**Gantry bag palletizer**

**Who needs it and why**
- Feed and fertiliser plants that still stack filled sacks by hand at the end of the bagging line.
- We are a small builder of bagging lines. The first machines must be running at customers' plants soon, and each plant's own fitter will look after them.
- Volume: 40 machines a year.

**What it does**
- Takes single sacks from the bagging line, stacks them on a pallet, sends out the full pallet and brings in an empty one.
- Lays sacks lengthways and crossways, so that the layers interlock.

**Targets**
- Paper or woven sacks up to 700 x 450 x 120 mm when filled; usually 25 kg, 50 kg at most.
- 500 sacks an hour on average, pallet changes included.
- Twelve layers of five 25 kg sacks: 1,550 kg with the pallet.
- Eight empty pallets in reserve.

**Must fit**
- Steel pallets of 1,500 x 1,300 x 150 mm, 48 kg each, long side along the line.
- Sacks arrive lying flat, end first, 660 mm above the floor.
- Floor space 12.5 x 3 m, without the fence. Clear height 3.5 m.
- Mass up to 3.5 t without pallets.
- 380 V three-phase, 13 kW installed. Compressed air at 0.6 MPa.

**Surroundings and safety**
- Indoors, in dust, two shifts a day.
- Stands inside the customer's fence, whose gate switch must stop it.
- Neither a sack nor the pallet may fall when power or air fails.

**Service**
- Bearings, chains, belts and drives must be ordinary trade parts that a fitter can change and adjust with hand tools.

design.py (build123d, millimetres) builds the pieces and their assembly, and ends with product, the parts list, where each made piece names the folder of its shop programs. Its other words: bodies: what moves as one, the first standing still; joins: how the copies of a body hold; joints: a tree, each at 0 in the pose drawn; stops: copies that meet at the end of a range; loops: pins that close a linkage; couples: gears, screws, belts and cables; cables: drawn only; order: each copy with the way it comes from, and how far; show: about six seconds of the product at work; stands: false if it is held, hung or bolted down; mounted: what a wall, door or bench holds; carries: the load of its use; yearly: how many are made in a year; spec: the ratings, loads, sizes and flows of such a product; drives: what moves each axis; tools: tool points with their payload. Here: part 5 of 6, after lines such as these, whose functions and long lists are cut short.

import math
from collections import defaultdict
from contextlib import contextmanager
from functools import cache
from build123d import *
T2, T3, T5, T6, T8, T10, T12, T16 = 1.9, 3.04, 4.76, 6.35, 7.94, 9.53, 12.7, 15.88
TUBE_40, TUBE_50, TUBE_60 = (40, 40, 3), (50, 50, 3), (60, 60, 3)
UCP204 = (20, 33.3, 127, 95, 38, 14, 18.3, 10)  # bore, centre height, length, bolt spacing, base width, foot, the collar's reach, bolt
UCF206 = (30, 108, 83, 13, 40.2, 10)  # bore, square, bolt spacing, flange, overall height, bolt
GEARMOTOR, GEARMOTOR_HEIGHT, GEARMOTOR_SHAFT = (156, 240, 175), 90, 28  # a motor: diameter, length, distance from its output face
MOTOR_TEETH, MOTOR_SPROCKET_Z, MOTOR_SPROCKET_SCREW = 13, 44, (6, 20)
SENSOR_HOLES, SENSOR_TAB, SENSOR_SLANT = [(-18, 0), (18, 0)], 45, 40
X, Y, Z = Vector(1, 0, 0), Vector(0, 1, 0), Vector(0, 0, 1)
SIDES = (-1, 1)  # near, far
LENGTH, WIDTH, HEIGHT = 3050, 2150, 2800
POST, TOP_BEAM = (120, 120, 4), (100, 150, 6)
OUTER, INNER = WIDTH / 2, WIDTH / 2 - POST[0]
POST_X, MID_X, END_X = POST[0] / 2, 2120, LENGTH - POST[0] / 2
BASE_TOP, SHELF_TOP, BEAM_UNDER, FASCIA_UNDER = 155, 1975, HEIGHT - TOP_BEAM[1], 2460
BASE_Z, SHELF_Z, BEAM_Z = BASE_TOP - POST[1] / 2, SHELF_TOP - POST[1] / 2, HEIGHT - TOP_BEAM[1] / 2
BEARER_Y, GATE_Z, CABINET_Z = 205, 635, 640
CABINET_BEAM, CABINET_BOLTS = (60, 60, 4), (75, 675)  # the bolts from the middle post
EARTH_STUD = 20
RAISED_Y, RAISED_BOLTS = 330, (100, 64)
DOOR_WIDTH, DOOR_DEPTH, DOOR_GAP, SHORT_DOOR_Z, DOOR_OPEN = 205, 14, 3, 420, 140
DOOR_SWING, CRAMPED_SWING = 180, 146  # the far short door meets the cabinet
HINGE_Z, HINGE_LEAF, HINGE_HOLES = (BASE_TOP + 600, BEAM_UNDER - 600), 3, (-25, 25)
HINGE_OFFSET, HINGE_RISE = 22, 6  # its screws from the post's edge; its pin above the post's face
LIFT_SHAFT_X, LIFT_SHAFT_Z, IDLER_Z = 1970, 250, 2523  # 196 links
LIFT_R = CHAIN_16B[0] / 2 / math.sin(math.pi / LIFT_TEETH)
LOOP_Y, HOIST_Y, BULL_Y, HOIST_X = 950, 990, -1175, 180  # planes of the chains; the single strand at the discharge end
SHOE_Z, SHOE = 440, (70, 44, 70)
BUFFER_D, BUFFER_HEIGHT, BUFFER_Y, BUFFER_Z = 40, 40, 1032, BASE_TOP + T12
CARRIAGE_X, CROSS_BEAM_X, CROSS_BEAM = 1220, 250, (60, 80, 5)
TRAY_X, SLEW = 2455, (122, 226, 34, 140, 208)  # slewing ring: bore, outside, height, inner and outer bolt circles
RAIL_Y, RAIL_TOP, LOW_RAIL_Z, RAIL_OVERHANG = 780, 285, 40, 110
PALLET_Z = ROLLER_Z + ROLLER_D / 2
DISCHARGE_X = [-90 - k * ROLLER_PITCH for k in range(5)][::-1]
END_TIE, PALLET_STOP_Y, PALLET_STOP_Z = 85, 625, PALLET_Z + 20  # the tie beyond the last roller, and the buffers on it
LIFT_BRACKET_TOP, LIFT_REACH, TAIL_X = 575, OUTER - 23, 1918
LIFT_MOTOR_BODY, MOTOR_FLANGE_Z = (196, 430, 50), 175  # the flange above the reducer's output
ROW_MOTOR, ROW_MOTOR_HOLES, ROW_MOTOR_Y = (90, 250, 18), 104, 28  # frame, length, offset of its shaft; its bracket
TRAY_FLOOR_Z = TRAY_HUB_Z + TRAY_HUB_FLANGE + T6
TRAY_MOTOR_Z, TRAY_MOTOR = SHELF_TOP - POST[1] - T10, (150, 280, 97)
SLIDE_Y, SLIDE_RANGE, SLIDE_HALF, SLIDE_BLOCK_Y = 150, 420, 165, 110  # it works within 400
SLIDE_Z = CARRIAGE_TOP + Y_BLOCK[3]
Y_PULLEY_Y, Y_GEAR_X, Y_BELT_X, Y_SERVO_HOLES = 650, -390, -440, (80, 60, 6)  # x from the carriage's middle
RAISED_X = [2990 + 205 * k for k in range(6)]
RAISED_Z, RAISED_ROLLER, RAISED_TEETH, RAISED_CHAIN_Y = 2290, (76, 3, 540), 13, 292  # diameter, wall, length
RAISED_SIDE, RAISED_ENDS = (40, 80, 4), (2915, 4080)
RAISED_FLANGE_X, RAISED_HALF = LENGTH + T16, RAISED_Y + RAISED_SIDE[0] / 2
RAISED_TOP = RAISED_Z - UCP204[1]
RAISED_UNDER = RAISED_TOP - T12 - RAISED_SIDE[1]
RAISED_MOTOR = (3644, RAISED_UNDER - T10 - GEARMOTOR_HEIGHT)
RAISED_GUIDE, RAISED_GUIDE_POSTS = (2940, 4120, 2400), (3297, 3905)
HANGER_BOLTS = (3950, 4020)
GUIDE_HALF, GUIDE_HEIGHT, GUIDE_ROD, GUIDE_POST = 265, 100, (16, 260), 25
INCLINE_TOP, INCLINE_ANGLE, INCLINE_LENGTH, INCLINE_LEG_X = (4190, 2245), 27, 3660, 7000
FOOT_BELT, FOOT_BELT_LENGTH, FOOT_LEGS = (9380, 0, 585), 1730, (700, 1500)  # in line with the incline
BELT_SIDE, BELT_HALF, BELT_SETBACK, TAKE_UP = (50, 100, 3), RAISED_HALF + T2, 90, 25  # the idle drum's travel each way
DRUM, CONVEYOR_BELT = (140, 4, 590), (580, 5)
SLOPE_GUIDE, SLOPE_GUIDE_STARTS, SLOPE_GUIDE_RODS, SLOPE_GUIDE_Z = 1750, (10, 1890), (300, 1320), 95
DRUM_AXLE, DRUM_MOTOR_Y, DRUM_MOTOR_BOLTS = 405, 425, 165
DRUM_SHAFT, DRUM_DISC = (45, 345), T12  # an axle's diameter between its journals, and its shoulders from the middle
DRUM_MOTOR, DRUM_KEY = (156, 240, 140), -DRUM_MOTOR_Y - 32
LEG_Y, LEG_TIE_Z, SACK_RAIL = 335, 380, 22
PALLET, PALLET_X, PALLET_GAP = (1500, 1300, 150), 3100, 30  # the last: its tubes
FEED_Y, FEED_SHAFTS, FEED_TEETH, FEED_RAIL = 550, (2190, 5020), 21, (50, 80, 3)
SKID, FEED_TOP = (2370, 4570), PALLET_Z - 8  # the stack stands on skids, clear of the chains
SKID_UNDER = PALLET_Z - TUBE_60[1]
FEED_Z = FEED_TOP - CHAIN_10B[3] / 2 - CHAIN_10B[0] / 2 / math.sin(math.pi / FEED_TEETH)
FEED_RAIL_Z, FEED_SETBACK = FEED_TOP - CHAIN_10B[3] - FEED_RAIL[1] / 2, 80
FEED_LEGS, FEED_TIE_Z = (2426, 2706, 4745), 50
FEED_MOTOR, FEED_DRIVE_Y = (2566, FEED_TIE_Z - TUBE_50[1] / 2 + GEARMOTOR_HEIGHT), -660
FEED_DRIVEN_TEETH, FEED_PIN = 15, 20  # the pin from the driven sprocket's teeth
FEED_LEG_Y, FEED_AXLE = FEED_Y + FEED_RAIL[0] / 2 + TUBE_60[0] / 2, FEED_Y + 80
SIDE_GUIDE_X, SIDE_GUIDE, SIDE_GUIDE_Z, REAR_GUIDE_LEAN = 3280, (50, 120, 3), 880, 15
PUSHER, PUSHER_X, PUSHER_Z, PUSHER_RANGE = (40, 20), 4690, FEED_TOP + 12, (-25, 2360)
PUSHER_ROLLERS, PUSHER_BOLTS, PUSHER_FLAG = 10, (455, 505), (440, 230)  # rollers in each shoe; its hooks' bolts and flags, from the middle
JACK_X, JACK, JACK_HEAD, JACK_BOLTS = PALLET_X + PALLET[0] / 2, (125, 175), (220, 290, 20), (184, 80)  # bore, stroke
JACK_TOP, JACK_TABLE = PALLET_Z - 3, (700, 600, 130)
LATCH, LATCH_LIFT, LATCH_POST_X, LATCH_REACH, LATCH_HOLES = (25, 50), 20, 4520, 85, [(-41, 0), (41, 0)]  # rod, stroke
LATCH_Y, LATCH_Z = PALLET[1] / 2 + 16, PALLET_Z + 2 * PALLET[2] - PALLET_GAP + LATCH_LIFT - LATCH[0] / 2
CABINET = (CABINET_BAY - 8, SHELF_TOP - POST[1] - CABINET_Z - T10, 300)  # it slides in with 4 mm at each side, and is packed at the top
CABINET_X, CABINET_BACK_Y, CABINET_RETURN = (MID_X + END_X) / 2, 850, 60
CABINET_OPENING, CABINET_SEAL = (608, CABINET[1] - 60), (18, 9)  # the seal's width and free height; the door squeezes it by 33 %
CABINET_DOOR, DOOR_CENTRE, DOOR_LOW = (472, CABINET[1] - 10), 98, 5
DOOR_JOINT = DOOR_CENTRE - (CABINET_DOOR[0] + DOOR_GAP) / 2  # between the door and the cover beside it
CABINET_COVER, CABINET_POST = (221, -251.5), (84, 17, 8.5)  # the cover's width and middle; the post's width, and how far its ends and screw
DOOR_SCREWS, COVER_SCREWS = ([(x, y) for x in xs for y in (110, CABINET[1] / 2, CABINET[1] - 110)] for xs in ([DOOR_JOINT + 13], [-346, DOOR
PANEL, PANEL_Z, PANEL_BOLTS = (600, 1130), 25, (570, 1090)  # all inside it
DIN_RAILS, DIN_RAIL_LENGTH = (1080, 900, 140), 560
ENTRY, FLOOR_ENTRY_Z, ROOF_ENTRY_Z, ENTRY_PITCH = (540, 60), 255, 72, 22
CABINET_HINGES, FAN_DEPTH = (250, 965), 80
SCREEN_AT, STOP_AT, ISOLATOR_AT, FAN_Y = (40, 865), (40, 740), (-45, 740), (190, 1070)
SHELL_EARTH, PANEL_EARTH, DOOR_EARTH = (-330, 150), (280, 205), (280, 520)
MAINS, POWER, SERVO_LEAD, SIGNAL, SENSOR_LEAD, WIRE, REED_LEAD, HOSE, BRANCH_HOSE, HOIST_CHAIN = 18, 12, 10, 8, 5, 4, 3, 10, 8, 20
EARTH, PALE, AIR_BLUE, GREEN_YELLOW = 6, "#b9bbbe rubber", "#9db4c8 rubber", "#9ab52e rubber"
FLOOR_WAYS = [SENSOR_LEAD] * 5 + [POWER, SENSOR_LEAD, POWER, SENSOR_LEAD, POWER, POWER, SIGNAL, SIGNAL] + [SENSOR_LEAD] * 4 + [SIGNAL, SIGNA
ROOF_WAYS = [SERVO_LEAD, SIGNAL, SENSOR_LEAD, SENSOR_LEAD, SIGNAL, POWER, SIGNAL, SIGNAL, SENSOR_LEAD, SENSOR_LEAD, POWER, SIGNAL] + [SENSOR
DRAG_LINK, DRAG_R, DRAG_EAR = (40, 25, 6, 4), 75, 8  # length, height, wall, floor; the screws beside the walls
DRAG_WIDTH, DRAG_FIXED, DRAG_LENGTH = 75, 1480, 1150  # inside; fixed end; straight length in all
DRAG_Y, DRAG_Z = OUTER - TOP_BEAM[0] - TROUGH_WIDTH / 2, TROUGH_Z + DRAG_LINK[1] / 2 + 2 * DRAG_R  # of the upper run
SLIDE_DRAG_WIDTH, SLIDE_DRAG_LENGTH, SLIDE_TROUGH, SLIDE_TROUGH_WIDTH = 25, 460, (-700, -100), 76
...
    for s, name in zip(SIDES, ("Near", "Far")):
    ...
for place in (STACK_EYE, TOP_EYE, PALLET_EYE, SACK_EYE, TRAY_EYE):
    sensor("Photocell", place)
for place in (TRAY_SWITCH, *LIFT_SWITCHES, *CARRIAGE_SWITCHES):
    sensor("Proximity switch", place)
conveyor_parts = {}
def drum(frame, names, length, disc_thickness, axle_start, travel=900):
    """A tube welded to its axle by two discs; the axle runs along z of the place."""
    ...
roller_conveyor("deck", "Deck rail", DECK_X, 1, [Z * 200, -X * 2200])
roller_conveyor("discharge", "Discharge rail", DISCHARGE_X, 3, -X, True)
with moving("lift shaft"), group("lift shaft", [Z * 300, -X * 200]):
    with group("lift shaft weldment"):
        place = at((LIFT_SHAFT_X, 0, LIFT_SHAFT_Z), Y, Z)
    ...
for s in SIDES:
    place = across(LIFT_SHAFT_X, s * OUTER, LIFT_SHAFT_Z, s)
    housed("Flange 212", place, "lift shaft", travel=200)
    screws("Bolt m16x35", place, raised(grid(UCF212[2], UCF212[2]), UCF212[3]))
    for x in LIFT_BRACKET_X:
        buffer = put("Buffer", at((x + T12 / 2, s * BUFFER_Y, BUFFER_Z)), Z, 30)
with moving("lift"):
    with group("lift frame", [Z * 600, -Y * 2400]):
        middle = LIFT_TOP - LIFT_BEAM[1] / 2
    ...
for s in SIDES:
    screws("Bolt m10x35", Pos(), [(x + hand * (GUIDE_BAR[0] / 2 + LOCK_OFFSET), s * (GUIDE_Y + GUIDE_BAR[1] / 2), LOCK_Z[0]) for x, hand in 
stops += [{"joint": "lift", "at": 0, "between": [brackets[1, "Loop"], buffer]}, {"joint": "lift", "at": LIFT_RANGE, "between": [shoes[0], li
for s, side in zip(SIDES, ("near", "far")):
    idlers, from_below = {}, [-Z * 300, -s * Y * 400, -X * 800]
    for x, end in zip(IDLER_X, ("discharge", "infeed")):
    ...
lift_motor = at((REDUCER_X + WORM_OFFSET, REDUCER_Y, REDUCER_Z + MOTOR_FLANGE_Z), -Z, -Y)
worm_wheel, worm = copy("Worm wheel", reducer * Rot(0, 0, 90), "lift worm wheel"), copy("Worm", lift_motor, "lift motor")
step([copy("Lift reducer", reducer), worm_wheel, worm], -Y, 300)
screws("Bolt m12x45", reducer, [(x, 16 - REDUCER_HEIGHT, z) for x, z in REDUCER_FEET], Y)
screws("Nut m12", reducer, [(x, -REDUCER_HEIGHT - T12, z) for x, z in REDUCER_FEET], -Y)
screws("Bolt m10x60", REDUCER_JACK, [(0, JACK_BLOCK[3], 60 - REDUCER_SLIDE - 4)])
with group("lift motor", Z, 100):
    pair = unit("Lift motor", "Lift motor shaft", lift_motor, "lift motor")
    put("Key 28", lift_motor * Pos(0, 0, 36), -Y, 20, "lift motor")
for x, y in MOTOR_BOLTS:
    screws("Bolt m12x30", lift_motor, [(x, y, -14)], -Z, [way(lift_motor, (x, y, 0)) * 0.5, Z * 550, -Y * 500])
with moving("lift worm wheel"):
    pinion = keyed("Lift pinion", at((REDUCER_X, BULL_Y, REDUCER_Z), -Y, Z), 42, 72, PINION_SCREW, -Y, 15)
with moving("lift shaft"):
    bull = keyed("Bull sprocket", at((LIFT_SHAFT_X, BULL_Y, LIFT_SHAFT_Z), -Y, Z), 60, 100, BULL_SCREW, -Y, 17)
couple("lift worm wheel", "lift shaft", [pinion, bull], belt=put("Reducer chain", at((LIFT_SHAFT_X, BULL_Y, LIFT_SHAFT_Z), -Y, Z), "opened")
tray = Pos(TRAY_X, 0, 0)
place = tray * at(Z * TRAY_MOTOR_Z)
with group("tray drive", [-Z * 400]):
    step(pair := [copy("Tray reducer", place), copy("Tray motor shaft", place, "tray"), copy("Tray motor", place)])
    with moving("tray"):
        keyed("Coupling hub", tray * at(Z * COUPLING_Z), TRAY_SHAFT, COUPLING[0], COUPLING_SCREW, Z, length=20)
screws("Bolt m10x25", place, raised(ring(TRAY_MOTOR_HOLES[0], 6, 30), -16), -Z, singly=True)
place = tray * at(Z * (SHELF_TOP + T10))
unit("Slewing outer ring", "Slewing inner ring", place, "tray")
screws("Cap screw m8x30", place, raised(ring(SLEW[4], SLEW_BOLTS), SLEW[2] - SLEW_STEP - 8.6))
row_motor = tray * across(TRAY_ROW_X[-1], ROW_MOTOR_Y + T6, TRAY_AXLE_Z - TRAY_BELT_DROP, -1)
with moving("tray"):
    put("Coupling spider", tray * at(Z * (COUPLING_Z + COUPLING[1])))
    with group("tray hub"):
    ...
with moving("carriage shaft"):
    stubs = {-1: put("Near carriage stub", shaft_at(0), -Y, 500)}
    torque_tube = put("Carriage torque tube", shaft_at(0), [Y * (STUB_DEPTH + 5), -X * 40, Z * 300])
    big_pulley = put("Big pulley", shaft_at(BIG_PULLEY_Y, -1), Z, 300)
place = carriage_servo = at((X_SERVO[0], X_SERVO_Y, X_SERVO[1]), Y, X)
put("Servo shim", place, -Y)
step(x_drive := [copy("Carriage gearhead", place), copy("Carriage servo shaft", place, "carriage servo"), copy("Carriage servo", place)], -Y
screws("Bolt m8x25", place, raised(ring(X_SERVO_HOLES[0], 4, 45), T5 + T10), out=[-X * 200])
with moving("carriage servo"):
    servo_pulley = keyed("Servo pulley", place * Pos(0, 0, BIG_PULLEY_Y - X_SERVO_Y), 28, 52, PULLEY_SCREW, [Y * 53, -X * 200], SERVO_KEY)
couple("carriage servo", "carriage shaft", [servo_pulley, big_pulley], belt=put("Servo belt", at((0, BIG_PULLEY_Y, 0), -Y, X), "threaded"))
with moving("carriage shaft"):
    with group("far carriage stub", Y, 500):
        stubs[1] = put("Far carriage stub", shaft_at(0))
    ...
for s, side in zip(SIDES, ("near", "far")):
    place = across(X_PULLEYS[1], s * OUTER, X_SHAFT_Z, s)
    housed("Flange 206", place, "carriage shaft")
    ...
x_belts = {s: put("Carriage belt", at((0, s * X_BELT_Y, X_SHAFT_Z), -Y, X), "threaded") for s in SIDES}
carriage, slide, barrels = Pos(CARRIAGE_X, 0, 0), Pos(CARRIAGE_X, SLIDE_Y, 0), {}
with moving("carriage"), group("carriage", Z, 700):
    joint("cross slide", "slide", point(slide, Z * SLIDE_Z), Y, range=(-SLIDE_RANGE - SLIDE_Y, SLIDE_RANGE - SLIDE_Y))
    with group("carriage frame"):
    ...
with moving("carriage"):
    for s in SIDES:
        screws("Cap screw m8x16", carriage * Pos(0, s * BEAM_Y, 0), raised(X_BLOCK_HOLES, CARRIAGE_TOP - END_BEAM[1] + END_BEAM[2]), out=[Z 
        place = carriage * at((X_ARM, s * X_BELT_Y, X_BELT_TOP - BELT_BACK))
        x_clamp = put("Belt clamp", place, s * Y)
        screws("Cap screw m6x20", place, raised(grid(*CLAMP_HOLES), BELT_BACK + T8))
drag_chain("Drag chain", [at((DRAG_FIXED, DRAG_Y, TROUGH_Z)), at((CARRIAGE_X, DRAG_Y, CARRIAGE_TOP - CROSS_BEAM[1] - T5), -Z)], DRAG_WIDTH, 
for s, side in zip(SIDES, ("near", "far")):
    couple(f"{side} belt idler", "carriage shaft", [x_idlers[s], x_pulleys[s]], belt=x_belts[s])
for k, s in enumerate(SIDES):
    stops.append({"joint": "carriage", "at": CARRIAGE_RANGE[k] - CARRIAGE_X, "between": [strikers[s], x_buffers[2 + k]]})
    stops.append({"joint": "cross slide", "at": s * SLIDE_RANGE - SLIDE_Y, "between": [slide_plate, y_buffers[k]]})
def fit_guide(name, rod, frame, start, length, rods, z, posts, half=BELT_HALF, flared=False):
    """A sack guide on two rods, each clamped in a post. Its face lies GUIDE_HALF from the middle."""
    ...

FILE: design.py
with group("raised conveyor", X, 600):
    with group("raised frame"):
        sides = {s: put("Raised side", at((RAISED_ENDS[0], s * RAISED_Y, HANGER_Z))) for s in SIDES}
        for s in SIDES:
            put("Hanger nut plate", across(sum(HANGER_BOLTS) / 2, s * (RAISED_HALF - RAISED_SIDE[2]), HANGER_Z, -s), X, 200, weld=sides[s])
            put("Bearing strip", at((RAISED_ENDS[0], s * RAISED_Y, RAISED_TOP - T12 / 2)), weld=sides[s])
        for x in (RAISED_X[0] + 100, RAISED_X[2] + 100):
            put("Raised tie", at((x, RAISED_SIDE[0] / 2 - RAISED_Y, RAISED_UNDER + 30), Z, Y), weld=sides.values())
        put("Raised motor plate", at((RAISED_MOTOR[0], 0, RAISED_UNDER - T10)), -Z, weld=sides.values())
        for s in SIDES:
            leg = put("Raised leg", at((RAISED_FLANGE_X + T12 + 25, s * RAISED_Y, SHELF_Z - 55), X, Z), -Z, weld=sides[s])
            put("Raised flange", at((RAISED_FLANGE_X, s * RAISED_Y, SHELF_Z), X), -X, weld=leg)
            put("Raised gusset", at((RAISED_FLANGE_X + T12 + 50, s * RAISED_Y + T6 / 2, RAISED_UNDER), -Y, X), X, weld=[leg, sides[s]])
            for x in RAISED_GUIDE_POSTS:
                put("Guide post", at((x, s * (RAISED_HALF + GUIDE_POST / 2), RAISED_GUIDE[2] + 10)), s * Y, weld=sides[s])
    wheels = {}
    for k, x in enumerate(RAISED_X):
        body = f"raised roller {k + 1}"
        joint(body, "hinge", (x, 0, RAISED_Z), Y)
        with group(body):
            with moving(body), group(f"{body} weldment"):
                _, axle = drum(across(x, 0, RAISED_Z), ("Raised roller tube", "Raised roller disc", "Raised roller axle"), RAISED_ROLLER[2], T5, -RAISED_Y - 22)
                for s in SIDES:
                    wheels[k, s] = put("Raised sprocket", across(x, s * RAISED_CHAIN_Y - T8 / 2, RAISED_Z), s * Y, weld=axle)
            for s in SIDES:
                housed("Pillow 204", across(x, s * RAISED_Y, RAISED_Z, s), body)
        screws("Bolt m10x25", Pos(), raised(grid(UCP204[3], 2 * RAISED_Y, (x, 0)), RAISED_TOP + UCP204[5]))
    for k, x in enumerate(RAISED_X[:-1]):
        s = (-1) ** k
        chain = put("Raised chain", across(x, s * RAISED_CHAIN_Y, RAISED_Z), "opened")
        couple(f"raised roller {k + 1}", f"raised roller {k + 2}", [wheels[k, s], wheels[k + 1, s]], belt=chain)
    place = raised_motor = at((RAISED_MOTOR[0], MOTOR_SPROCKET_Z - RAISED_CHAIN_Y, RAISED_MOTOR[1]), -Y, -X)
    pair, wheel = geared_motor("Raised gearmotor", place, "raised motor", "Motor sprocket", 48, MOTOR_SPROCKET_SCREW, -Z, strips=[Z * 15, Y * 200])
    chain = put("Raised motor chain", across(RAISED_MOTOR[0], -RAISED_CHAIN_Y, RAISED_MOTOR[1]), "opened")
    couple(f"raised roller {len(RAISED_X)}", "raised motor", [wheels[len(RAISED_X) - 1, -1], wheel], belt=chain)
    drive("raised motor", pair, 50, 90, 760)  # 5.1 N m x 11, 90 %: 0.5 m/s, in step with the tray's rows
    fit_guide("Raised guide", "Short guide rod", Pos(), RAISED_GUIDE[0], RAISED_GUIDE[1] - RAISED_GUIDE[0], RAISED_GUIDE_POSTS, RAISED_GUIDE[2] - 15, 25, RAISED_HALF)
for s in SIDES:
    screws("Bolt m12x25", at((RAISED_FLANGE_X, s * RAISED_Y, SHELF_Z), X), raised(grid(*RAISED_BOLTS), T12))


def belt_frame(frame, length, side, bed, beds, idle_plate, ties):
    up, out = way(frame, Z), way(frame, Y)
    sides = {s: put(side, frame * at((BELT_SETBACK, s * (BELT_HALF - BELT_SIDE[0] / 2), 0))) for s in SIDES}
    for k in range(ties):
        put("Belt tie", frame * at((200 + k * (length - 400) / (ties - 1), BELT_SIDE[0] - BELT_HALF, -10), Z, Y), up, weld=sides.values())
    for k in range(beds):
        put(bed, frame * Pos(BELT_SETBACK + k * (length - 2 * BELT_SETBACK) / beds, 0, 0), up, weld=sides.values())
    for s in SIDES:
        idle = put(idle_plate, frame * mirrored(0, BELT_HALF, 0, s, T10), s * out, weld=sides[s])
        put("Jack lug", frame * at((85 + (s < 0) * T10, s * (BELT_HALF + T10 + 6.5), 0), s * X, -Z), s * out, weld=idle)
        put("Drive plate", frame * mirrored(length, BELT_HALF, 0, s, T10), s * out, weld=sides[s])
    return sides


drum_motors = {}


def belt_drums(name, frame, length, belt_name):
    """Both drums with their bearings and take-up, the geared motor and the belt."""
    out, shells = way(frame, Y), {}
    for x, end, axle in ((0, "idle", "Drum axle"), (length, "drive", "Drive axle")):
        body, place = f"{name} {end} drum", frame * at((x, 0, 0), Y, Z)
        joint(body, "hinge", place.position, -out)
        with moving(body), group(body, -way(frame, Z if x else X), 200):
            shells[end] = drum(place, ("Drum tube", "Drum disc", axle), DRUM[2], DRUM_DISC, 0)[0]
        for s in SIDES:
            seat, holes = frame * across(x, s * (BELT_HALF + T10), 0, s), grid(UCF206[2], UCF206[2])
            housed("Flange 206", seat, body)
            screws("Bolt m10x25" if x else "Bolt m10x35", seat, raised(holes, UCF206[3]))
            if not x:
                screws("Nut m10", seat, raised(holes, -T10), -Z, singly=True)
                screws("Bolt m10x90", frame, [(UCF206[1] / 2 + 90, s * (BELT_HALF + T10 + 14.5), 0)], X)
    put("Key 30", place * Pos(0, 0, DRUM_KEY), way(frame, Z), 15, body)
    motor = drum_motors[name] = frame * at((length, -DRUM_MOTOR_Y, 0), Y, X) * Rot(0, 0, 180)
    spots = [(-x, y) for x, y in DRUM_MOTOR_SPOTS]
    step([copy("Motor spacer", motor * Pos(x, y, 0)) for x, y in spots], -out)
    step(pair := [copy("Drum gearmotor", motor), copy("Drum gearmotor sleeve", place * Pos(0, 0, -DRUM_MOTOR_Y), body)], -out)
    screws("Bolt m10x90", motor, raised(spots, -12), -Z, singly=True)
    couple(f"{name} idle drum", body, [shells["idle"], shells["drive"]], belt=put(belt_name, frame * at((0, 0, 0), -Y, X), "threaded"))
    drive(body, pair, 165, 280, 355, True)  # 7.5 N m x 24, 92 %; three sacks on the incline ask 88


slope = Pos(INCLINE_TOP[0], 0, INCLINE_TOP[1]) * Rot(0, INCLINE_ANGLE, 0)
stop_box = at((STOP_BOX_AT[0], -BELT_HALF - T6, STOP_BOX_AT[1]), -Y, X)
with group("incline", X, 600):
    with group("incline frame"):
        sides = belt_frame(slope, INCLINE_LENGTH, "Incline side", "Incline bed", 2, "Incline hanger", 4)
        legs = [put("Incline leg", at((INCLINE_LEG_X, s * LEG_Y, T6), X, Z), -Z, weld=sides[s]) for s in SIDES]
        put("Leg tie", at((INCLINE_LEG_X, TUBE_60[0] / 2 - LEG_Y, LEG_TIE_Z), Z, Y), -X, weld=legs)
        for s, leg in zip(SIDES, legs):
            mounted.append(put("Leg foot", at((INCLINE_LEG_X, s * LEG_Y, 0)), -Z, weld=leg))
            for x in (start + rod for start in SLOPE_GUIDE_STARTS for rod in SLOPE_GUIDE_RODS):
                put("Guide post", slope * at((x, s * (BELT_HALF + GUIDE_POST / 2), SLOPE_GUIDE_Z + 75)), s * Y, weld=sides[s])
        put("Stop box plate", stop_box * Pos(0, 0, -T6), -Y, weld=sides[-1])
    belt_drums("incline", slope, INCLINE_LENGTH, "Incline belt")
    for start in SLOPE_GUIDE_STARTS:
        fit_guide("Slope guide", "Guide rod", slope, start, SLOPE_GUIDE, [start + rod for rod in SLOPE_GUIDE_RODS], SLOPE_GUIDE_Z, 75, flared=start == SLOPE_GUIDE_STARTS[-1])
    put("Stop box", stop_box, -Y)
    screws("Cap screw m6x10", stop_box, raised(STOP_BOX_HOLES, 3))
for s in SIDES:
    put("Hanger shim", across(sum(HANGER_BOLTS) / 2, s * RAISED_HALF, HANGER_Z, s), -Z)
    screws("Bolt m10x25", Pos(), [(x, s * (BELT_HALF + T10), HANGER_Z) for x in HANGER_BOLTS], s * Y)

foot = at(FOOT_BELT, Z, -X)
with group("foot belt", X, 600):
    with group("foot belt frame"):
        sides = belt_frame(foot, FOOT_BELT_LENGTH, "Foot belt side", "Foot belt bed", 1, "Take up plate", 2)
        for s in SIDES:
            for x in FOOT_LEGS:
                leg = put("Foot belt leg", foot * at((x, s * (BELT_HALF - BELT_SIDE[0] / 2), T6 - FOOT_BELT[2]), X, Z), -Z, weld=sides[s])
                mounted.append(put("Roller foot", foot * at((x, s * (BELT_HALF - BELT_SIDE[0] / 2), -FOOT_BELT[2]), Z, s * X), -Z, weld=leg))
        rail_posts = [put("Sack rail post", foot * at((x, BELT_HALF + SACK_RAIL / 2, -415)), -Y, weld=sides[1]) for x in (330, 520)]
        put("Sack rail", foot * at((285, BELT_HALF + SACK_RAIL / 2, 275 + SACK_RAIL / 2), X), weld=rail_posts)
    belt_drums("foot belt", foot, FOOT_BELT_LENGTH, "Foot belt")

MAGAZINE_EYE = at((SIDE_GUIDE_X + 320, -PALLET[1] / 2 - 40, SIDE_GUIDE_Z + 60 + SENSOR_TAB), X, Z) * Rot(180, 0, 0)
MAGAZINE_VALVES = across(JACK_X, FEED_LEG_Y + TUBE_60[0] / 2 + T12, SKID_UNDER + 27)
PUSHER_SWITCHES = [at((x - 16, -PUSHER_FLAG[0], PUSHER_FLAG[1] - 35), X, Y) for x in FEED_LEGS[::2]]
latches = {}
with group("magazine", [Z * 170, X * 1200]):
    with group("magazine frame"):
        rails = {s: put("Feed rail", at((FEED_SHAFTS[0] + FEED_SETBACK, s * FEED_Y, FEED_RAIL_Z))) for s in SIDES}
        skids = {s: put("Pallet skid", at((SKID[0], s * FEED_LEG_Y, PALLET_Z - TUBE_60[1] / 2)), s * Y, weld=rails[s]) for s in SIDES}
        ties, switches, pusher_stops = [], iter(PUSHER_SWITCHES), []
        for x in FEED_LEGS:
            legs = [put("Feed leg", at((x, s * FEED_LEG_Y, T6), X, Z), s * Y, weld=[rails[s], skids[s]][:1 + (x < SKID[1])]) for s in SIDES]
            mounted += [put("Feed foot", at((x, s * FEED_LEG_Y, 0), Z, s * X), -Z, weld=leg) for s, leg in zip(SIDES, legs)]
            ties.append(put("Feed tie", at((x, TUBE_60[0] / 2 - FEED_LEG_Y, FEED_TIE_Z), Z, Y), -X, 100, weld=legs))
            if x != FEED_LEGS[1]:
                tab(next(switches), legs[0], "Sensor arm")
        put("Valve pad", MAGAZINE_VALVES * Pos(0, 0, -T12), Y, weld=skids[1])
        put("Feed motor plate", at((FEED_MOTOR[0], FEED_DRIVE_Y + MOTOR_SPROCKET_Z, FEED_MOTOR[1] - GEARMOTOR_HEIGHT - T10)), [Y * 200, -Z * 100], weld=ties[:2])
        for s in SIDES:
            edge = FEED_Y + FEED_RAIL[0] / 2
            for name, x in zip(("Feed bearing plate", "Feed take up plate"), FEED_SHAFTS):
                take_up = put(name, mirrored(x, edge, FEED_Z, s, T10), s * Y, weld=rails[s])
            put("Jack lug", at((FEED_SHAFTS[1] - 95 - (s > 0) * T10, s * (edge + T10 + 6.5), FEED_Z), s * X, -Z), s * Y, weld=take_up)
            outrigger = put("Guide outrigger", at((SIDE_GUIDE_X, s * edge, SKID_UNDER - TUBE_50[1] / 2), Z, s * Y), s * Y, weld=rails[s])
            upright = put("Guide upright", at((SIDE_GUIDE_X, s * (PALLET[1] / 2 + 35), SKID_UNDER - 60), X, Z), s * Y, weld=outrigger)
            side_guide = put("Side guide", at((SIDE_GUIDE_X + 25, s * (PALLET[1] / 2 + 35), SIDE_GUIDE_Z)), X, weld=upright)
            outrigger = put("Guide outrigger", at((LATCH_POST_X, s * edge, SKID_UNDER - TUBE_50[1] / 2), Z, s * Y), s * Y, weld=rails[s])
            post = put("Latch post", at((LATCH_POST_X, s * (PALLET[1] / 2 + 35), SKID_UNDER - 60), X, Z), s * Y, weld=outrigger)
            for x, toward, carrier, end in ((SIDE_GUIDE_X, X, upright, "front"), (LATCH_POST_X, -X, post, "rear")):
                place = latches[f"{'near' if s < 0 else 'far'} {end} latch"] = at(Vector(x, s * (LATCH_Y + T10), LATCH_Z) + toward * LATCH_REACH, -s * Y, toward)
                put("Latch plate", place, toward, 30, weld=carrier)
            for x in (PUSHER_X + PUSHER[0] + T10 - PUSHER_RANGE[0], PUSHER_X + PUSHER[0] - T10 - PUSHER_RANGE[1]):
                pusher_stops.append(put("Pusher stop", at((x + (s > 0) * T10, s * (FEED_Y - FEED_RAIL[0] / 2), FEED_RAIL_Z), -s * X, -s * Y), -s * Y, 30, weld=rails[s]))
            put("Rear guide", Pos(PALLET_X + PALLET[0] + 15, s * (edge + 25), FEED_RAIL_Z - 20) * Rot(0, REAR_GUIDE_LEAN, 0) * at((0, 0, 0), X, Z), s * Y, weld=rails[s])
            if s < 0:
                tab(MAGAZINE_EYE, side_guide)
    sensor("Photocell", MAGAZINE_EYE)
    for place in PUSHER_SWITCHES:
        sensor("Proximity switch", place)
    put("Magazine valves", MAGAZINE_VALVES, Y)
    screws("Cap screw m5x30", MAGAZINE_VALVES, [(x - VALVE_X, y, 20) for x, y in VALVE_HOLES])
    for body, place in latches.items():
        joint(body, "slide", place.position, way(place, Z), range=(0, LATCH[1]))
        drive(body, unit("Latch cylinder", "Latch rod", place, body, -way(place, Z)), 880, 1180, 250)  # at 0.6 MPa; it moves unloaded, and then bears 1 kN
        screws("Cap screw m6x20", place, raised(LATCH_HOLES, -10), -Z)
    wheels, shafts = {}, {}
    for x, body, out in zip(FEED_SHAFTS, ("feed head shaft", "feed tail shaft"), (-X, X)):
        joint(body, "hinge", (x, 0, FEED_Z), -Y)
        with moving(body), group(body, out, 200):
            shaft = shafts[body] = put(body.capitalize(), across(x, FEED_AXLE, FEED_Z, -1))
            for s in SIDES:
                wheels[body, s] = put("Feed sprocket", across(x, s * FEED_Y + T8 / 2, FEED_Z, -1), s * Y, weld=shaft)
        for s in SIDES:
            seat, holes = across(x, s * (edge + T10), FEED_Z, s), grid(UCF206[2], UCF206[2])
            housed("Flange 206", seat, body)
            for spot in holes if out == X else ():
                put("Nut m10", seat * at((*spot, -T10), -Z), [Z * math.copysign(120, spot[1])])
            screws("Bolt m10x25" if out == -X else "Bolt m10x35", seat, raised(holes, UCF206[3]))
            if out == X:
                put("Bolt m10x90", at((x - UCF206[1] / 2 - 90, s * (edge + T10 + 14.5), FEED_Z), -X), [-X * 60, s * Y * 150])
    with moving("feed head shaft"):
        driven = put("Pinned sprocket", place := across(FEED_SHAFTS[0], FEED_DRIVE_Y, FEED_Z, -1), -Y)
        put("Spring pin", place * at((-20, 0, FEED_PIN), X), -X, 50, press=[driven, shafts["feed head shaft"]])
    place = feed_motor = across(FEED_MOTOR[0], FEED_DRIVE_Y + MOTOR_SPROCKET_Z, FEED_MOTOR[1], -1)
    pair, wheel = geared_motor("Roller gearmotor", place, "pallet feed", "Motor sprocket", 48, MOTOR_SPROCKET_SCREW, [Y * 200, Z * 500], strips=Y)
    couple("pallet feed", "feed head shaft", [wheel, driven], belt=put("Feed motor chain", across(FEED_MOTOR[0], FEED_DRIVE_Y, FEED_MOTOR[1], -1), "opened"))
    feed_chains = [put("Feed chain", across(FEED_SHAFTS[0], s * FEED_Y, FEED_Z, -1), "opened") for s in SIDES]
    for s, chain in zip(SIDES, feed_chains):
        couple("feed tail shaft", "feed head shaft", [wheels["feed tail shaft", s], wheels["feed head shaft", s]], belt=chain)
    joint("pusher", "slide", (PUSHER_X, 0, PUSHER_Z), -X, range=PUSHER_RANGE)
    with moving("pusher"):
        with group("pusher sled"):
            pusher = put("Pusher bar", at((PUSHER_X + PUSHER[0] / 2, 0, PUSHER_Z + PUSHER[1] / 2), Z, Y))
            racks = [put("Pusher shoe", across(PUSHER_X, s * FEED_Y + T5 / 2, FEED_Z + FEED_R, -1), -Z, weld=pusher) for s in SIDES]
        for s in SIDES:
            hook = put("Pusher hook", at((PUSHER_X + PUSHER[0] + (s < 0) * T10, 0, 0), s * X, s * Y), [-s * Y * 40, Z * 300])
            screws("Bolt m8x25", Pos(), [(PUSHER_X + PUSHER[0] + T10, s * y, PUSHER_Z + PUSHER[1] / 2) for y in PUSHER_BOLTS], X)
    for s, rack, chain in zip(SIDES, racks, feed_chains):
        couple("feed head shaft", "pusher", [rack, wheels["feed head shaft", s]], belt=chain)
    stops += [{"joint": "pusher", "at": end, "between": [hook, stop]} for end, stop in zip(PUSHER_RANGE, pusher_stops[2:])]
    drive("pusher", pair, 3700, 6100, 169)  # 180 N m x 15 / 13 on a 53 mm radius, 95 %; a freed pallet asks 200 N
joint("jack", "slide", (JACK_X, 0, JACK_TOP), Z, range=(0, JACK[1]))
with group("jack", Z, 500):
    pair = unit("Stack jack", "Stack jack ram", Pos(JACK_X, 0, 0), "jack")
    with moving("jack"):
        put("Jack table", at((JACK_X, 0, JACK_TOP - T10)))
        screws("Bolt m10x30", Pos(JACK_X, 0, 0), raised(grid(*JACK_BOLTS), JACK_TOP - T10 - JACK_HEAD[2]), -Z)
mounted.append(pair[0])
drive("jack", pair, 6200, 7360, 100)  # at 0.6 MPa, 85 %; nine pallets ask 4,500 N
FED = PUSHER_RANGE[1] - 30  # where the pusher meets its switch
PALLET_TRAVEL = FED - (PUSHER_X - PALLET_X - PALLET[0])

PALLET_WAY = PALLET_X - (DISCHARGE_X[0] - END_TIE - 20 + BUFFER_HEIGHT)  # over the lift, to the buffers at the end of the line
joint("lowest pallet", "slide", (JACK_X, 0, PALLET_Z), -X, "jack", range=(0, PALLET_WAY), loose=True)
joint("stack", "slide", (JACK_X, 0, PALLET_Z + PALLET[2]), Z, range=(0, JACK[1]), loose=True)
for k, body in enumerate(("lowest pallet", "stack", "stack")):
    under = put("Pallet", at((PALLET_X, 0, PALLET_Z + k * PALLET[2])), [Z * (760 - k * PALLET[2]), -Y * 1500], body=body, rests=[under] if k > 1 else [])

cabinet = across(CABINET_X, CABINET_BACK_Y, CABINET_Z)
DOOR_Z = CABINET[2] + T16
panel, rebate, front = (cabinet * Pos(0, 0, z) for z in (PANEL_Z + T5, CABINET[2], DOOR_Z))
with group("cabinet", Y, 500):
    with group("cabinet shell"):
        shell = put("Cabinet shell", cabinet * at(Y * T3, Z, Y))
        for spot in grid(*PANEL_BOLTS, (0, CABINET[1] / 2)):
            put("Panel boss", cabinet * Pos(*spot, T2), Y, 400, weld=shell)
        put("Earth stud", cabinet * Pos(*SHELL_EARTH, T2), Z, 1200, weld=shell)
        for spot in COVER_SCREWS[:3]:
            put("Door boss", rebate * Pos(*spot, 0), Y, weld=shell)
        for y in CABINET_HINGES:
            put("Hinge pad", rebate * at((CABINET_PIN + HINGE_OFFSET + DOOR_GAP / 2, y, T16 / 2), Z, Y), Y, weld=shell)
        ends = [put(name, at((CABINET_X, CABINET_BACK_Y, CABINET_Z + z)), out, weld=shell) for name, z, out in (("Cabinet floor", 0, -Z), ("Cabinet roof", CABINET[1] - T3, Z))]
        for end, y, s in zip(ends, (T3, CABINET[1] - T3), (1, -1)):
            put("Post lug", cabinet * at((DOOR_JOINT, y, CABINET[2] - T8), Z, s * X), Y, weld=end)
        put("Seal frame", rebate * Pos(0, CABINET[1] / 2, 0), Y, weld=[shell, *ends])
    with group("mounting panel", Y, 400):
        board = put("Mounting panel", cabinet * Pos(0, 0, PANEL_Z))
        put("Earth stud", panel * Pos(*PANEL_EARTH, 0), Y, weld=board)
        din_rails = [put("Din rail", panel * Pos(0, y, 0), Y) for y in DIN_RAILS]
        screws("Cap screw m5x6", panel, raised(DIN_HOLES, 1))
        for name, x, y in DRIVES:
            put(name, panel * Pos(x, y, 0), Y)
        screws("Cap screw m5x10", panel, raised(DRIVE_EARS, 4))
        for name, x, rail in RAIL_DEVICES:
            put(name, panel * Pos(x, DIN_RAILS[rail], 0), Y, snap=din_rails[rail])
    screws("Cap screw m8x16", panel, raised(grid(*PANEL_BOLTS, (0, CABINET[1] / 2)), 0))
for name, y, z, out in (("Floor gland plate", FLOOR_ENTRY_Z, 0, -Z), ("Roof gland plate", ROOF_ENTRY_Z, CABINET[1], Z)):
    entry = at((CABINET_X, CABINET_BACK_Y + y, CABINET_Z + z), out, X)
    put(name, entry, out)
    screws("Cap screw m5x25", entry, raised(ENTRY_SCREWS, 14), out=[-Y * 300, -Z * 700] if z else [])
    screws("Nut m5", entry, raised(ENTRY_SCREWS, -T3), -Z, [-out * 20, Y * 400])
bolts = [(MID_X + POST[0] / 2 + x, INNER + 30) for x in CABINET_BOLTS]
for z, up in ((CABINET_Z + T3, Z), (CABINET_Z + CABINET[1] - T3, -Z)):
    for k, spot in zip(SIDES, bolts):
        if up == -Z:
            put("Cabinet packer", at((*spot, CABINET_Z + CABINET[1])), Y)
        screws("Bolt m8x25" if up == -Z else "Bolt m8x16", Pos(), [(*spot, z)], up, [Y * 80, up * 40, -k * X * 30, Y * 300])
with group("cabinet post", Y, 200):
    post = put("Cabinet post", rebate * Pos(DOOR_JOINT, CABINET[1] / 2, 0))
    for spot in DOOR_SCREWS + COVER_SCREWS[3:]:
        put("Door boss", rebate * Pos(*spot, 0), Y, weld=post)
screws("Cap screw m5x25", rebate, [(DOOR_JOINT, CABINET[1] / 2 + s * (CABINET_OPENING[1] / 2 + CABINET_POST[2]), T8) for s in SIDES])
# The door is screwed shut, and hinges open for service; it is drawn as part of the frame
knuckles = [front * at((CABINET_PIN, y, HINGE_RISE), Y, -X) for y in CABINET_HINGES]
with group("cabinet door", Y, 200):
    cabinet_door = put("Cabinet door", front * at((DOOR_CENTRE, DOOR_LOW, 0), Z, Y))
    for s in SIDES:
        put("Door stiffener", front * Pos(DOOR_CENTRE, CABINET[1] / 2 + s * (CABINET_OPENING[1] / 2 - 6), -T2 - 12.5), -Y, weld=cabinet_door)
    put("Edge stiffener", front * Pos(DOOR_JOINT + 50, CABINET[1] / 2, -T2 - 12.5), -Y, weld=cabinet_door)
    put("Earth stud", front * at((*DOOR_EARTH, -T2), -Z), -Y, weld=cabinet_door)
    for place in knuckles:
        step([copy("Hinge leaf", place), copy("Hinge flap", place, weld=cabinet_door)], Y, 30)
    put("Door seal", front * at((0, CABINET[1] / 2, -T2), -Z), -Y, glue=cabinet_door)
    for name, spot, holes in (("Touch screen", SCREEN_AT, SCREEN_HOLES), ("Filter fan", (40, FAN_Y[0]), FAN_HOLES), ("Outlet filter", (40, FAN_Y[1]), FAN_HOLES)):
        put(name, front * Pos(*spot, 0), Y)
        screws("Cap screw m4x8", front * Pos(*spot, 0), raised(holes, -T2), -Z)
    for name, spot in (("Stop button", STOP_AT), ("Isolator", ISOLATOR_AT)):
        put(name, front * Pos(*spot, 0), Y)
        put("Ring nut", front * at((*spot, -T2), -Z), -Y)
for place in knuckles:
    spots = [(-HINGE_OFFSET - DOOR_GAP / 2, HINGE_LEAF - HINGE_RISE, z) for z in HINGE_HOLES]
    screws("Cap screw m4x8", place, spots, Y)
screws("Cap screw m6x12", front, raised(DOOR_SCREWS, 0))
with group("cabinet cover", Y, 200):
    cover = put("Cabinet cover", front * at((CABINET_COVER[1], DOOR_LOW, 0), Z, Y))
    put("Edge stiffener", front * Pos(DOOR_JOINT - 50, CABINET[1] / 2, -T2 - 12.5), -Y, weld=cover)
    put("Cover seal", front * at((0, CABINET[1] / 2, -T2), -Z), -Y, glue=cover)
screws("Cap screw m6x12", front, raised(COVER_SCREWS, 0))
put("Braking resistor", RESISTOR, -Y)
screws("Cap screw m5x10", RESISTOR, [(-170, 0, 3), (170, 0, 3)])
put("Air set", AIR_SET, Y)
screws("Cap screw m6x10", AIR_SET, [(-30, 0, 4), (30, 0, 4)])

for s, hand, edge, bottom in DOORS:
    name = f"{'near' if s < 0 else 'far'} {'long' if hand > 0 else 'short'} door"
    pin, turn = Vector(edge + hand * DOOR_GAP / 2, s * (OUTER + HINGE_RISE), 0), s * hand
    ajar = DOOR_OPEN * (name == "far long door")
    swing = Pos(pin) * Rot(0, 0, turn * ajar) * Pos(-pin)
    magnets = [put("Door magnet", place, s * Y, 20) for place in catches(s, hand, edge)]
    joint(name, "hinge", pin + Z * HINGE_Z[0], turn * Z, range=(-ajar, (CRAMPED_SWING if name == "far short door" else DOOR_SWING) - ajar), holds_by="hand")
    knuckles = [at(pin + Z * z, turn * Z, hand * X) for z in HINGE_Z]
    with group(name, s * Y, 100):
        corner = (edge + hand * DOOR_GAP, s * OUTER, bottom if turn > 0 else FASCIA_UNDER - DOOR_GAP)
        leaf = put("Long door" if hand > 0 else "Short door", swing * at(corner, s * Y, turn * Z), body=name)
        for place in knuckles:
            step([copy("Hinge leaf", place), copy("Hinge flap", swing * place, name, weld=leaf)], way(swing, s * Y) if not ajar else -hand * X, 5 if ajar else 30)
    for place in knuckles:
        screws("Cap screw m4x8", place, [(-HINGE_OFFSET - DOOR_GAP / 2, HINGE_LEAF - HINGE_RISE, z) for z in HINGE_HOLES], Y, [-hand * X * 150] if ajar else [])
    stops.append({"joint": name, "at": -ajar, "between": [leaf, magnets[0]]})

# ---------------------------------------------------------------- hoist chains, cables and hoses
def on(body, place, *spots):
    return [(body, point(place, spot)) for spot in spots]


def cable(d, *corners, finish="black rubber"):
    """Along corners, each a point of the frame, (body, point) or (body, point, bend radius); other bends are rounded to four diameters."""
    spots = [(*c, 4 * d)[:3] if isinstance(c, tuple) and isinstance(c[0], str) else ("frame", Vector(c), 4 * d) for c in corners]
    legs = [b[1] - a[1] for a, b in zip(spots, spots[1:])]
    room = [leg.length * (0.95 if k in (0, len(legs) - 1) else 0.49) for k, leg in enumerate(legs)]
    marks = [(*spots[0][:2], legs[0])]
    for (body, p, radius), a, b, *most in zip(spots[1:], legs, legs[1:], room, room[1:]):
        back = min(radius * math.tan(math.radians(a.get_angle(b)) / 2), *most)
        marks += [(body, p - a.normalized() * back, a), (body, p + b.normalized() * back, b)] if back > 0.5 else [(body, p, a)]
    marks.append((*spots[-1][:2], legs[-1]))
    cables.append({"d": d, "finish": finish, "through": [[body, tuple(p), tuple(heading.normalized())] for body, p, heading in marks]})


def lead(place, local, out, length):
    """Straight out of a socket or gland: its two corners."""
    return [point(place, local), point(place, Vector(local) + out * length)]


def plug(place, reach=27, length=30):
    return lead(place, (0, -reach, 9), -Y, length)


def terminal_box(place, d, length, start, side=-1, stub=60, box=X):
    """The gland in the side of a motor's terminal box."""
    out = side * Z.cross(box)
    return lead(place, box * (d * 0.6) + out * (d * 0.3) - Z * (start + length * 0.33), out, stub)


def shifted(p, x=None, y=None, z=None):
    return Vector(*(old if new is None else new for old, new in zip(p, (x, y, z))))


def onward(corners, *moves):
    """Corners continued by moves, each to new values of some coordinates."""
    corners = list(corners)
    for move in moves:
        corners.append(shifted(corners[-1], **move))
    return corners


def hanging(a, b, sag):
    """The corners of a loop that hangs from a to b."""
    return [a + (b - a) * t - Z * (4 * sag * t * (1 - t)) for t in (k / 8 for k in range(1, 9))]


def terminal(name, number=0, side=1, x=0):
    """A point in the upper or lower terminal row of a device in the cabinet, in the cabinet's coordinates."""
    _, height, depth = DEVICES[name]
    return point(cabinet.inverse() * places[name][number], (x, side * (height / 2 - 8), depth - 18))


WIRING_Z = 228  # in front of the devices


def wire(a, b, d=WIRE, finish="#3a3d44 rubber"):
    reach = min(max(a.Z, b.Z) + 45, WIRING_Z) if (a - b).length < 150 else WIRING_Z
    cable(d, *on("frame", cabinet, a, shifted(a, z=reach), shifted(b, z=reach), b), finish=finish)


floor_ways, roof_ways = ways(FLOOR_WAYS), ways(ROOF_WAYS)


def take(free, d):
    """The first free way of that size, as x in the cabinet."""
    return -free.pop([size for _, size in free].index(d))[0]


def via_floor(d, corners, on_floor=True, **more):
    """Through the next way in the cabinet's floor to the terminals; from afar it lies in its own lane on the floor."""
    x, y = take(floor_ways, d), DIN_RAILS[2] - 30
    hole = point(cabinet, (x, 0, FLOOR_ENTRY_Z))
    if on_floor:
        lane = OUTER + 14 + (len(FLOOR_WAYS) - len(floor_ways)) * 9
        corners = onward(corners, dict(y=lane), dict(x=hole.X), dict(y=hole.Y, z=300))
    else:
        corners = onward(corners, dict(x=hole.X, y=hole.Y))
    cable(d, *corners, *on("frame", cabinet, (x, y / 2, FLOOR_ENTRY_Z), (x, y / 2, PANEL_Z + 30), (x, y, PANEL_Z + 30)), **more)


def via_roof(d, corners, end, **more):
    """Through the next way in the cabinet's roof to a terminal."""
    x, y = take(roof_ways, d), CABINET[1] - 42
    hole = point(cabinet, (x, CABINET[1], ROOF_ENTRY_Z))
    inside = (x, y, ROOF_ENTRY_Z), (x, y, WIRING_Z), shifted(end, z=WIRING_Z), end
    cable(d, *corners, shifted(corners[-1], x=hole.X, y=hole.Y), *on("frame", cabinet, *inside), **more)


for s in SIDES:
    y = s * HOIST_Y
    for body, start, end in (("lift", (HOIST_X, y, SHOE_Z + 61), (HOIST_X, y, HOIST_ENDS[0])), ("frame", (LIFT_SHAFT_X - LIFT_R, y, HOIST_ENDS[1]), (TAIL_X, y, SHOE_Z - T12 - 61))):
        cable(HOIST_CHAIN, (body, Vector(start)), ("frame" if body == "lift" else "lift", Vector(end)), finish="blackened steel")

# Cable ties and trunking are left off
# Along the floor
inputs = (terminal("Plc", 0, 1, x) for x in range(-72, 73, 12))
for k, place in enumerate((*LIFT_SWITCHES, TOP_EYE)):
    via_floor(SENSOR_LEAD, onward(plug(place, 37 if place is TOP_EYE else 27)[:1], dict(x=-12), dict(y=INNER + 30 + 12 * k), dict(z=SENSOR_LEAD / 2)), finish=PALE)
via_floor(SENSOR_LEAD, onward(plug(PALLET_EYE, 37, 36), dict(z=60), dict(y=OUTER + 20, z=SENSOR_LEAD / 2)))
for name in ("discharge", "deck"):
    motor, eye = conveyor_parts[name]
    via_floor(SENSOR_LEAD, onward(plug(eye, 37)[:1], dict(z=SENSOR_LEAD / 2), *([dict(y=RAIL_Y + 45), dict(x=-150)] if name == "discharge" else [])))
    via_floor(POWER, onward(terminal_box(motor, *GEARMOTOR)[:1], dict(z=POWER / 2)))
via_floor(SENSOR_LEAD, onward(plug(STACK_EYE, 37), dict(x=1040), dict(z=2340), dict(x=1140, y=OUTER + 8, z=2400), dict(z=FASCIA_UNDER + 60), dict(x=MID_X + 35), dict(z=400)), False)
via_floor(POWER, onward(terminal_box(feed_motor, *GEARMOTOR)[:1], dict(z=POWER / 2), dict(y=300), dict(x=2550, y=450)))
via_floor(POWER, onward(terminal_box(lift_motor, *LIFT_MOTOR_BODY), dict(z=260), dict(x=2770, y=40 - INNER, z=200), dict(z=POWER / 2)))
via_floor(SIGNAL, onward(lead(lift_motor, (0, -99, -400), -Y, 50), dict(z=300), dict(x=2790, y=30 - INNER, z=220), dict(z=SIGNAL / 2)), finish=PALE)
via_floor(SIGNAL, onward(lead(RESISTOR, (0, -55, 40), -Y, 110), dict(y=OUTER - 60)), False)
via_floor(SENSOR_LEAD, onward(plug(MAGAZINE_EYE, 37), dict(x=SIDE_GUIDE_X - 32), dict(y=-PALLET[1] / 2 - 64, z=900), dict(z=SENSOR_LEAD / 2), dict(x=3090, y=-600)), finish=PALE)
via_floor(SENSOR_LEAD, onward(lead(AIR_SET, (36, -30, 45), -Y, 300), dict(z=380)), False)
for k, place in enumerate(PUSHER_SWITCHES):
    via_floor(SENSOR_LEAD, onward(plug(place), dict(x=place.position.X - 40, z=100), dict(z=SENSOR_LEAD / 2), dict(x=(2340, 4300)[k], y=400)), finish=PALE)
via_floor(SIGNAL, onward(lead(MAGAZINE_VALVES, (14, -62, 44), -Y, 60), dict(z=SIGNAL / 2)), finish=PALE)
cable(HOSE, *onward(lead(AIR_SET, (-45, 14, 40), -X, 110), dict(z=HOSE / 2), dict(x=JACK_X - 110, y=760)), *lead(MAGAZINE_VALVES, (48, 0, 10), X, 62)[::-1], finish=AIR_BLUE)
for k, place in enumerate((Pos(JACK_X, 0, 0), *latches.values())):
    for d, shift, finish in ((BRANCH_HOSE, -8, AIR_BLUE), (REED_LEAD, 8, PALE)):
        end = [point(place, (shift, 145 + y, 120)) for y in (60, 0)] if k == 0 else [point(place, (shift, 0, -70)) - Z * z for z in (90, 32)]
        post = shifted(end[0], x=min((SIDE_GUIDE_X, LATCH_POST_X), key=lambda x: abs(x - end[0].X)) + shift, z=LATCH_Z - 180) if k else end[0]
        start = lead(MAGAZINE_VALVES, ((-14, 14)[k == 0] + shift / 2, -62, 24 + 3 * k), -Y, 60)
        s, moves = math.copysign(1, post.Y), [dict(x=post.X, y=post.Y)]
        if post.X > JACK_X + 100:  # to the rear latches along the skids
            moves = [dict(x=JACK_X - 100 + 300 * s + shift, y=s * (FEED_LEG_Y + 36)), dict(z=SKID_UNDER + 25 + shift), dict(x=post.X - 80), dict(y=post.Y)]
        cable(d, *onward(start, dict(z=d / 2), *moves), *([post] if k else []), *end, finish=finish)
via_floor(SIGNAL, [Vector(CABINET_X - floor_ways[0][0], OUTER + 330, SIGNAL / 2)], False)  # from the fence's gate switch
via_floor(EARTH, onward(lead(PORTAL_EARTH, Z * EARTH_STUD, Z, 25), dict(z=500)), False, finish=GREEN_YELLOW)
via_floor(MAINS, [Vector(CABINET_X - floor_ways[0][0], OUTER + 330, MAINS / 2)], False)


# To the carriage and its slide, in two drag chains
def rolling(upper, lower, body, on_body, along, length):
    """The two corners of a drag chain's bend, between its moving and its fixed end; both runs leave against along."""
    back = (length + (upper - lower).dot(along)) / 2 + DRAG_R
    apex = upper - along * back
    return [(body, apex, DRAG_R), (on_body, shifted(apex, z=lower.Z), DRAG_R)]


def carriage_loop(y):
    upper, lower = Vector(CARRIAGE_X, y, DRAG_Z), Vector(DRAG_FIXED, y, DRAG_Z - 2 * DRAG_R)
    return [("carriage", upper), *rolling(upper, lower, "carriage", "frame", X, DRAG_LENGTH), ("frame", lower)]


def slide_loop(x):
    upper = point(slide, (x, -SLIDE_HALF, SLIDE_Z + T10 + DRAG_LINK[1] / 2))
    lower = shifted(upper, y=-SLIDE_HALF, z=upper.Z - 2 * DRAG_R)
    return [("cross slide", upper), *rolling(upper, lower, "cross slide", "carriage", Y, SLIDE_DRAG_LENGTH), ("carriage", lower)]


def dragged(d, lane, corners):
    """From the last corner on the carriage through its drag chain, along the trough and down the back panel."""
    y, low, x = DRAG_Y + 12 * lane - 30, DRAG_Z - 2 * DRAG_R, MID_X + 90 + 13 * lane
    corners = corners + [("carriage", shifted(corners[-1][1], y=y)), *carriage_loop(y)[1:3], Vector(x, y, low)]
    return corners + onward([Vector(x, y, low - 110)], dict(y=OUTER - 81 - d / 2, z=low - 200), dict(z=SHELF_TOP + 45 + 13 * lane))


def along_beam(corners, lane):
    """Down to the level of the drag chain, along the carriage's beam and across to the chain's end."""
    moves = dict(z=DRAG_Z), dict(x=CARRIAGE_X - 205 + 12 * lane), dict(y=640 - 12 * lane), dict(x=CARRIAGE_X + 95 + 12 * lane)
    return [("carriage", p) for p in onward(corners, *moves)]


def to_slide(x):
    """From the valve bank through the slide's drag chain, and along the carriage's beam."""
    upper, *bend, (_, lower) = slide_loop(SLIDE_DRAG_X + x)
    start = ("cross slide", shifted(upper[1], y=SLIDE_Y - 30))
    return [start, *bend, *(("carriage", p) for p in onward([shifted(lower, y=500)], dict(y=700, z=DRAG_Z)))]


for s in SIDES:
    cable(DRAG_LINK[2] * 2, *carriage_loop(DRAG_Y + s * (DRAG_WIDTH / 2 + DRAG_LINK[2])), finish="#26282c plastic")
    cable(DRAG_LINK[2] * 2, *slide_loop(SLIDE_DRAG_X + s * (SLIDE_DRAG_WIDTH / 2 + DRAG_LINK[2])), finish="#26282c plastic")
for lane, (d, f) in enumerate(((SERVO_LEAD, 0.5), (SIGNAL, 0.9))):
    out = onward(lead(cross_servo, (49.6, 0, -85 - 150 * f), X, 50), dict(x=CARRIAGE_X - 180 + 25 * lane, y=-Y_PULLEY_Y - 110, z=Y_PULLEY_Z - 90), dict(y=-Y_PULLEY_Y, z=DRAG_Z + 50))
    via_roof(d, dragged(d, lane, along_beam(out, lane)), terminal("Cross servo drive", 0, 1, 24 * lane - 12), finish=PALE)
for lane, place in enumerate(SLIDE_SWITCHES, 2):
    via_roof(SENSOR_LEAD, dragged(SENSOR_LEAD, lane, along_beam(plug(place)[:1], lane)), next(inputs), finish=PALE)
via_roof(SIGNAL, dragged(SIGNAL, 4, to_slide(-6)), terminal("Io module"), finish=PALE)
outlet = point(AIR_SET, (-45, 14, 58))
round_post = dict(x=LENGTH - 150, y=INNER - 15), dict(x=LENGTH + 45), dict(y=outlet.Y), dict(z=outlet.Z)
cable(HOSE, *onward(dragged(HOSE, 5, to_slide(6)), dict(x=LENGTH - 200), *round_post), outlet, finish=AIR_BLUE)
cable(HOSE + 2, *onward(lead(AIR_SET, (-45, -12, 58), -X, 55), dict(z=HOSE / 2 + 1), dict(y=OUTER + 330)), finish=AIR_BLUE)
for k, (x, y) in enumerate(HOSE_HOLES):
    s, port = SIDES[k // 2], CYLINDER_PORTS[k % 2]
    body, top = "near cylinder" if s < 0 else "far cylinder", SLIDE_Z + T10 + 52
    for d, dx, dy, end in ((BRANCH_HOSE, -3, 12, (0, 44, port)), (REED_LEAD, 6, 52, (0, 35, 82 + 100 * (k % 2)))):
        start = (VALVE_X + 14 * s, math.copysign(dy, y), top)
        arch = [start, shifted(start, z=top + 35 + 10 * (s < 0)), (x + dx, y, top + 35 + 10 * (s < 0)), (x + dx, y, SLIDE_Z - 70)]
        cable(d, *on("cross slide", slide, *arch), *on(body, barrels[s], Vector(end) + Y * 50, end), finish=PALE if d == REED_LEAD else AIR_BLUE)

# Over the shelf
tray_motor = places["Tray motor"][0]
via_roof(POWER, onward(terminal_box(tray_motor, *TRAY_MOTOR, box=Y), dict(y=380, z=1560), dict(z=SHELF_TOP - 40)), terminal("Tray inverter", 0, 1, -16))
via_roof(SIGNAL, onward(lead(tray_motor, (0, TRAY_MOTOR[0] / 2 + 1, -340), Y, 60), dict(y=410, z=1560), dict(z=SHELF_TOP - 25)), terminal("Tray inverter", 0, 1, 16), finish=PALE)
# The row motor's cable lies round the slewing ring in two slack turns, which tighten and widen as the tray turns
gland = lead(row_motor, (ROW_MOTOR[0] / 2 + 14, -ROW_MOTOR[2], -105), Z, 60)
coil = [point(tray, (*leaned(140 + 2.2 * k, 0, 60 - 30 * k), SHELF_TOP + T10 + SIGNAL / 2)) for k in range(24)]
window = point(tray, (*TRAY_WINDOWS[-1], TRAY_FLOOR_Z)) - Y * 45
inside = [*gland, shifted(gland[1], x=window.X + 100, y=window.Y - 40), window + Z * 25 + X * 40, window - Z * 25 - X * 40]
via_roof(SIGNAL, [("tray", p) for p in inside + coil[:12]] + coil[12:] + [Vector(TRAY_X + 80, 330, SHELF_TOP + 20)], terminal("Conveyor inverter", 6))
via_roof(SENSOR_LEAD, plug(TRAY_SWITCH), next(inputs))
via_roof(SENSOR_LEAD, onward(plug(TRAY_EYE, 37, 25), dict(z=SHELF_TOP + 4), dict(x=MID_X + 90, y=-INNER), dict(x=MID_X + 40, y=60 - INNER), dict(y=750)), next(inputs), finish=PALE)
for k, (d, f) in enumerate(((POWER, 0.5), (SIGNAL, 0.9))):
    via_roof(d, onward(lead(carriage_servo, (80.6, 0, -130 - 220 * f), X, 50), dict(z=SHELF_TOP + 30 + 14 * k)), terminal("Carriage servo drive", 0, 1, 40 * k - 20))
for k, place in enumerate(CARRIAGE_SWITCHES):
    run = onward(plug(place)[:1], dict(z=BEAM_UNDER + 30 + 8 * k), dict(y=TOP_BEAM[0] - OUTER + 4), dict(x=LENGTH - POST[0] - 60))
    run = onward(run, dict(x=LENGTH - TOP_BEAM[0] - 4, y=60 - INNER), dict(y=780), dict(z=BEAM_UNDER - 30), dict(x=END_X + 20 + 8 * k), dict(y=INNER - 4), dict(z=SHELF_TOP + 60), dict(y=INNER - 60))
    via_roof(SENSOR_LEAD, run, next(inputs), finish=PALE)
via_roof(SENSOR_LEAD, onward(plug(SACK_EYE, 37, 8), dict(x=LENGTH + 14, z=BEAM_UNDER + 50), dict(y=INNER - 90), dict(z=SHELF_TOP + 70)), next(inputs), finish=PALE)
over_shelf = lambda k: [dict(x=LENGTH + 100, y=RAISED_Y + 100 + 15 * k, z=SHELF_TOP + 8), dict(x=LENGTH - 170)]
via_roof(POWER, onward(terminal_box(raised_motor, *GEARMOTOR, 1, 130), dict(x=3380, y=250, z=1880), *over_shelf(0)), terminal("Conveyor inverter", 5))

# Down the incline, with hanging loops at its foot
at_foot = [
    (POWER, terminal_box(drum_motors["incline"], *DRUM_MOTOR), terminal("Conveyor inverter", 4)),
    (POWER, onward(terminal_box(drum_motors["foot belt"], *DRUM_MOTOR), dict(z=440)), terminal("Conveyor inverter", 3)),
    (SIGNAL, onward(lead(stop_box, (0, -125, 60), -Y, 32), dict(x=7230), dict(z=520)), terminal("Safety relay")),
]
for k, (d, corners, end) in enumerate(at_foot, 1):
    rail = [point(slope, (x, BELT_HALF + GUIDE_POST + 9, 14 * k - 56)) for x in (INCLINE_LENGTH - 400, 330)]
    corners += [*hanging(corners[-1], shifted(rail[0], z=540), 280 + 30 * k), *rail]
    via_roof(d, onward(corners, dict(x=RAISED_ENDS[1], z=RAISED_UNDER - 14 * k), dict(x=LENGTH + 400), *over_shelf(k)), end)

strip = lambda x: terminal("Terminal strip", 0, 1, x)
for s, a in zip(SIDES, (terminal("Supply terminals"), terminal("Main breaker"))):
    b = Vector(ISOLATOR_AT[0] + 5 * s, ISOLATOR_AT[1], DOOR_Z - 60)
    cable(SIGNAL, *on("frame", cabinet, a, shifted(a, z=216), shifted(a, y=a.Y + 60, z=216), shifted(b, z=218), b), finish="#3a3d44 rubber")
wire(terminal("Main breaker", 0, -1), terminal("Contactor", 1, -1), SIGNAL)
wire(terminal("Contactor", 1), terminal("Contactor", 0), SIGNAL)
wire(terminal("Contactor", 0, -1), terminal("Branch breaker", 7), SIGNAL)
wire(terminal("Main breaker", 0, -1, 20), terminal("Control breaker", 1))
wire(terminal("Control breaker", 1, -1), terminal("Power supply", 0, -1))
wire(terminal("Power supply"), terminal("Control breaker"))
for k, (name, number) in enumerate((("Plc", 0), ("Io module", 0), ("Io module", 1), ("Safety relay", 0))):
    wire(terminal("Control breaker", 0, -1, 6 * k - 9), terminal(name, number, -1, 6))
for k, stud in enumerate(((*SHELL_EARTH, T2 + EARTH_STUD), (*PANEL_EARTH, PANEL_Z + T5 + EARTH_STUD), (*DOOR_EARTH, DOOR_Z - T2 - EARTH_STUD))):
    wire(Vector(stud), (terminal("Supply terminals", 0, 1, -20), strip(175), strip(195))[k], EARTH, GREEN_YELLOW)
wire(terminal("Plc", 0, -1, -70), terminal("Conveyor inverter", 0, 1, 24))
for k in range(6):
    wire(terminal("Conveyor inverter", k, -1, 24), terminal("Conveyor inverter", k + 1, -1, -24))
wire(terminal("Safety relay", 0, -1), terminal("Contactor", 0, 1, 12))

wire(terminal("Safety relay", 0, -1, 12), terminal("Contactor", 1, 1, 12))
for k in range(7):
    wire(terminal("Branch breaker", k, 1, 12), terminal("Branch breaker", k + 1, 1, -12))
    wire(terminal("Branch breaker", 3 + k * 5 // 7, -1, k % 2 * 12), terminal("Conveyor inverter", k, 1, -20))
for k, name in enumerate(("Lift inverter", "Carriage servo drive", "Cross servo drive")):
    wire(terminal("Branch breaker", k, -1), terminal(name))
    wire(terminal("Plc", 0, -1, 20 + 20 * k), terminal(name, 0, -1, 15))
    wire(terminal("Conveyor inverter", k, -1), strip(-170 + 82 * k))
wire(terminal("Branch breaker", 7, -1, -12), terminal("Tray inverter"))
wire(terminal("Plc", 0, -1, 76), terminal("Tray inverter", 0, -1, 15))
wire(terminal("Lift inverter", 0, -1), strip(-190), SIGNAL)
wire(terminal("Io module", 1, -1), strip(120), SIGNAL)
# The stop circuit: the gate switch; then the instant contacts; then the delayed ones
wire(strip(-130), terminal("Safety relay", 0, 1, 12))
for name, number in (("Io module", 0), ("Io module", 1), ("Plc", 0)):
    wire(terminal("Safety relay", 0, 1, -12), terminal(name, number, 1, 20))
for name in ("Lift inverter", "Carriage servo drive", "Cross servo drive", "Tray inverter"):
    wire(terminal("Safety relay", 0, -1, -6), terminal(name, 0, -1, -20))
wire(terminal("Safety relay", 0, -1, 17), terminal("Brake contactor", 0, 1, 14))
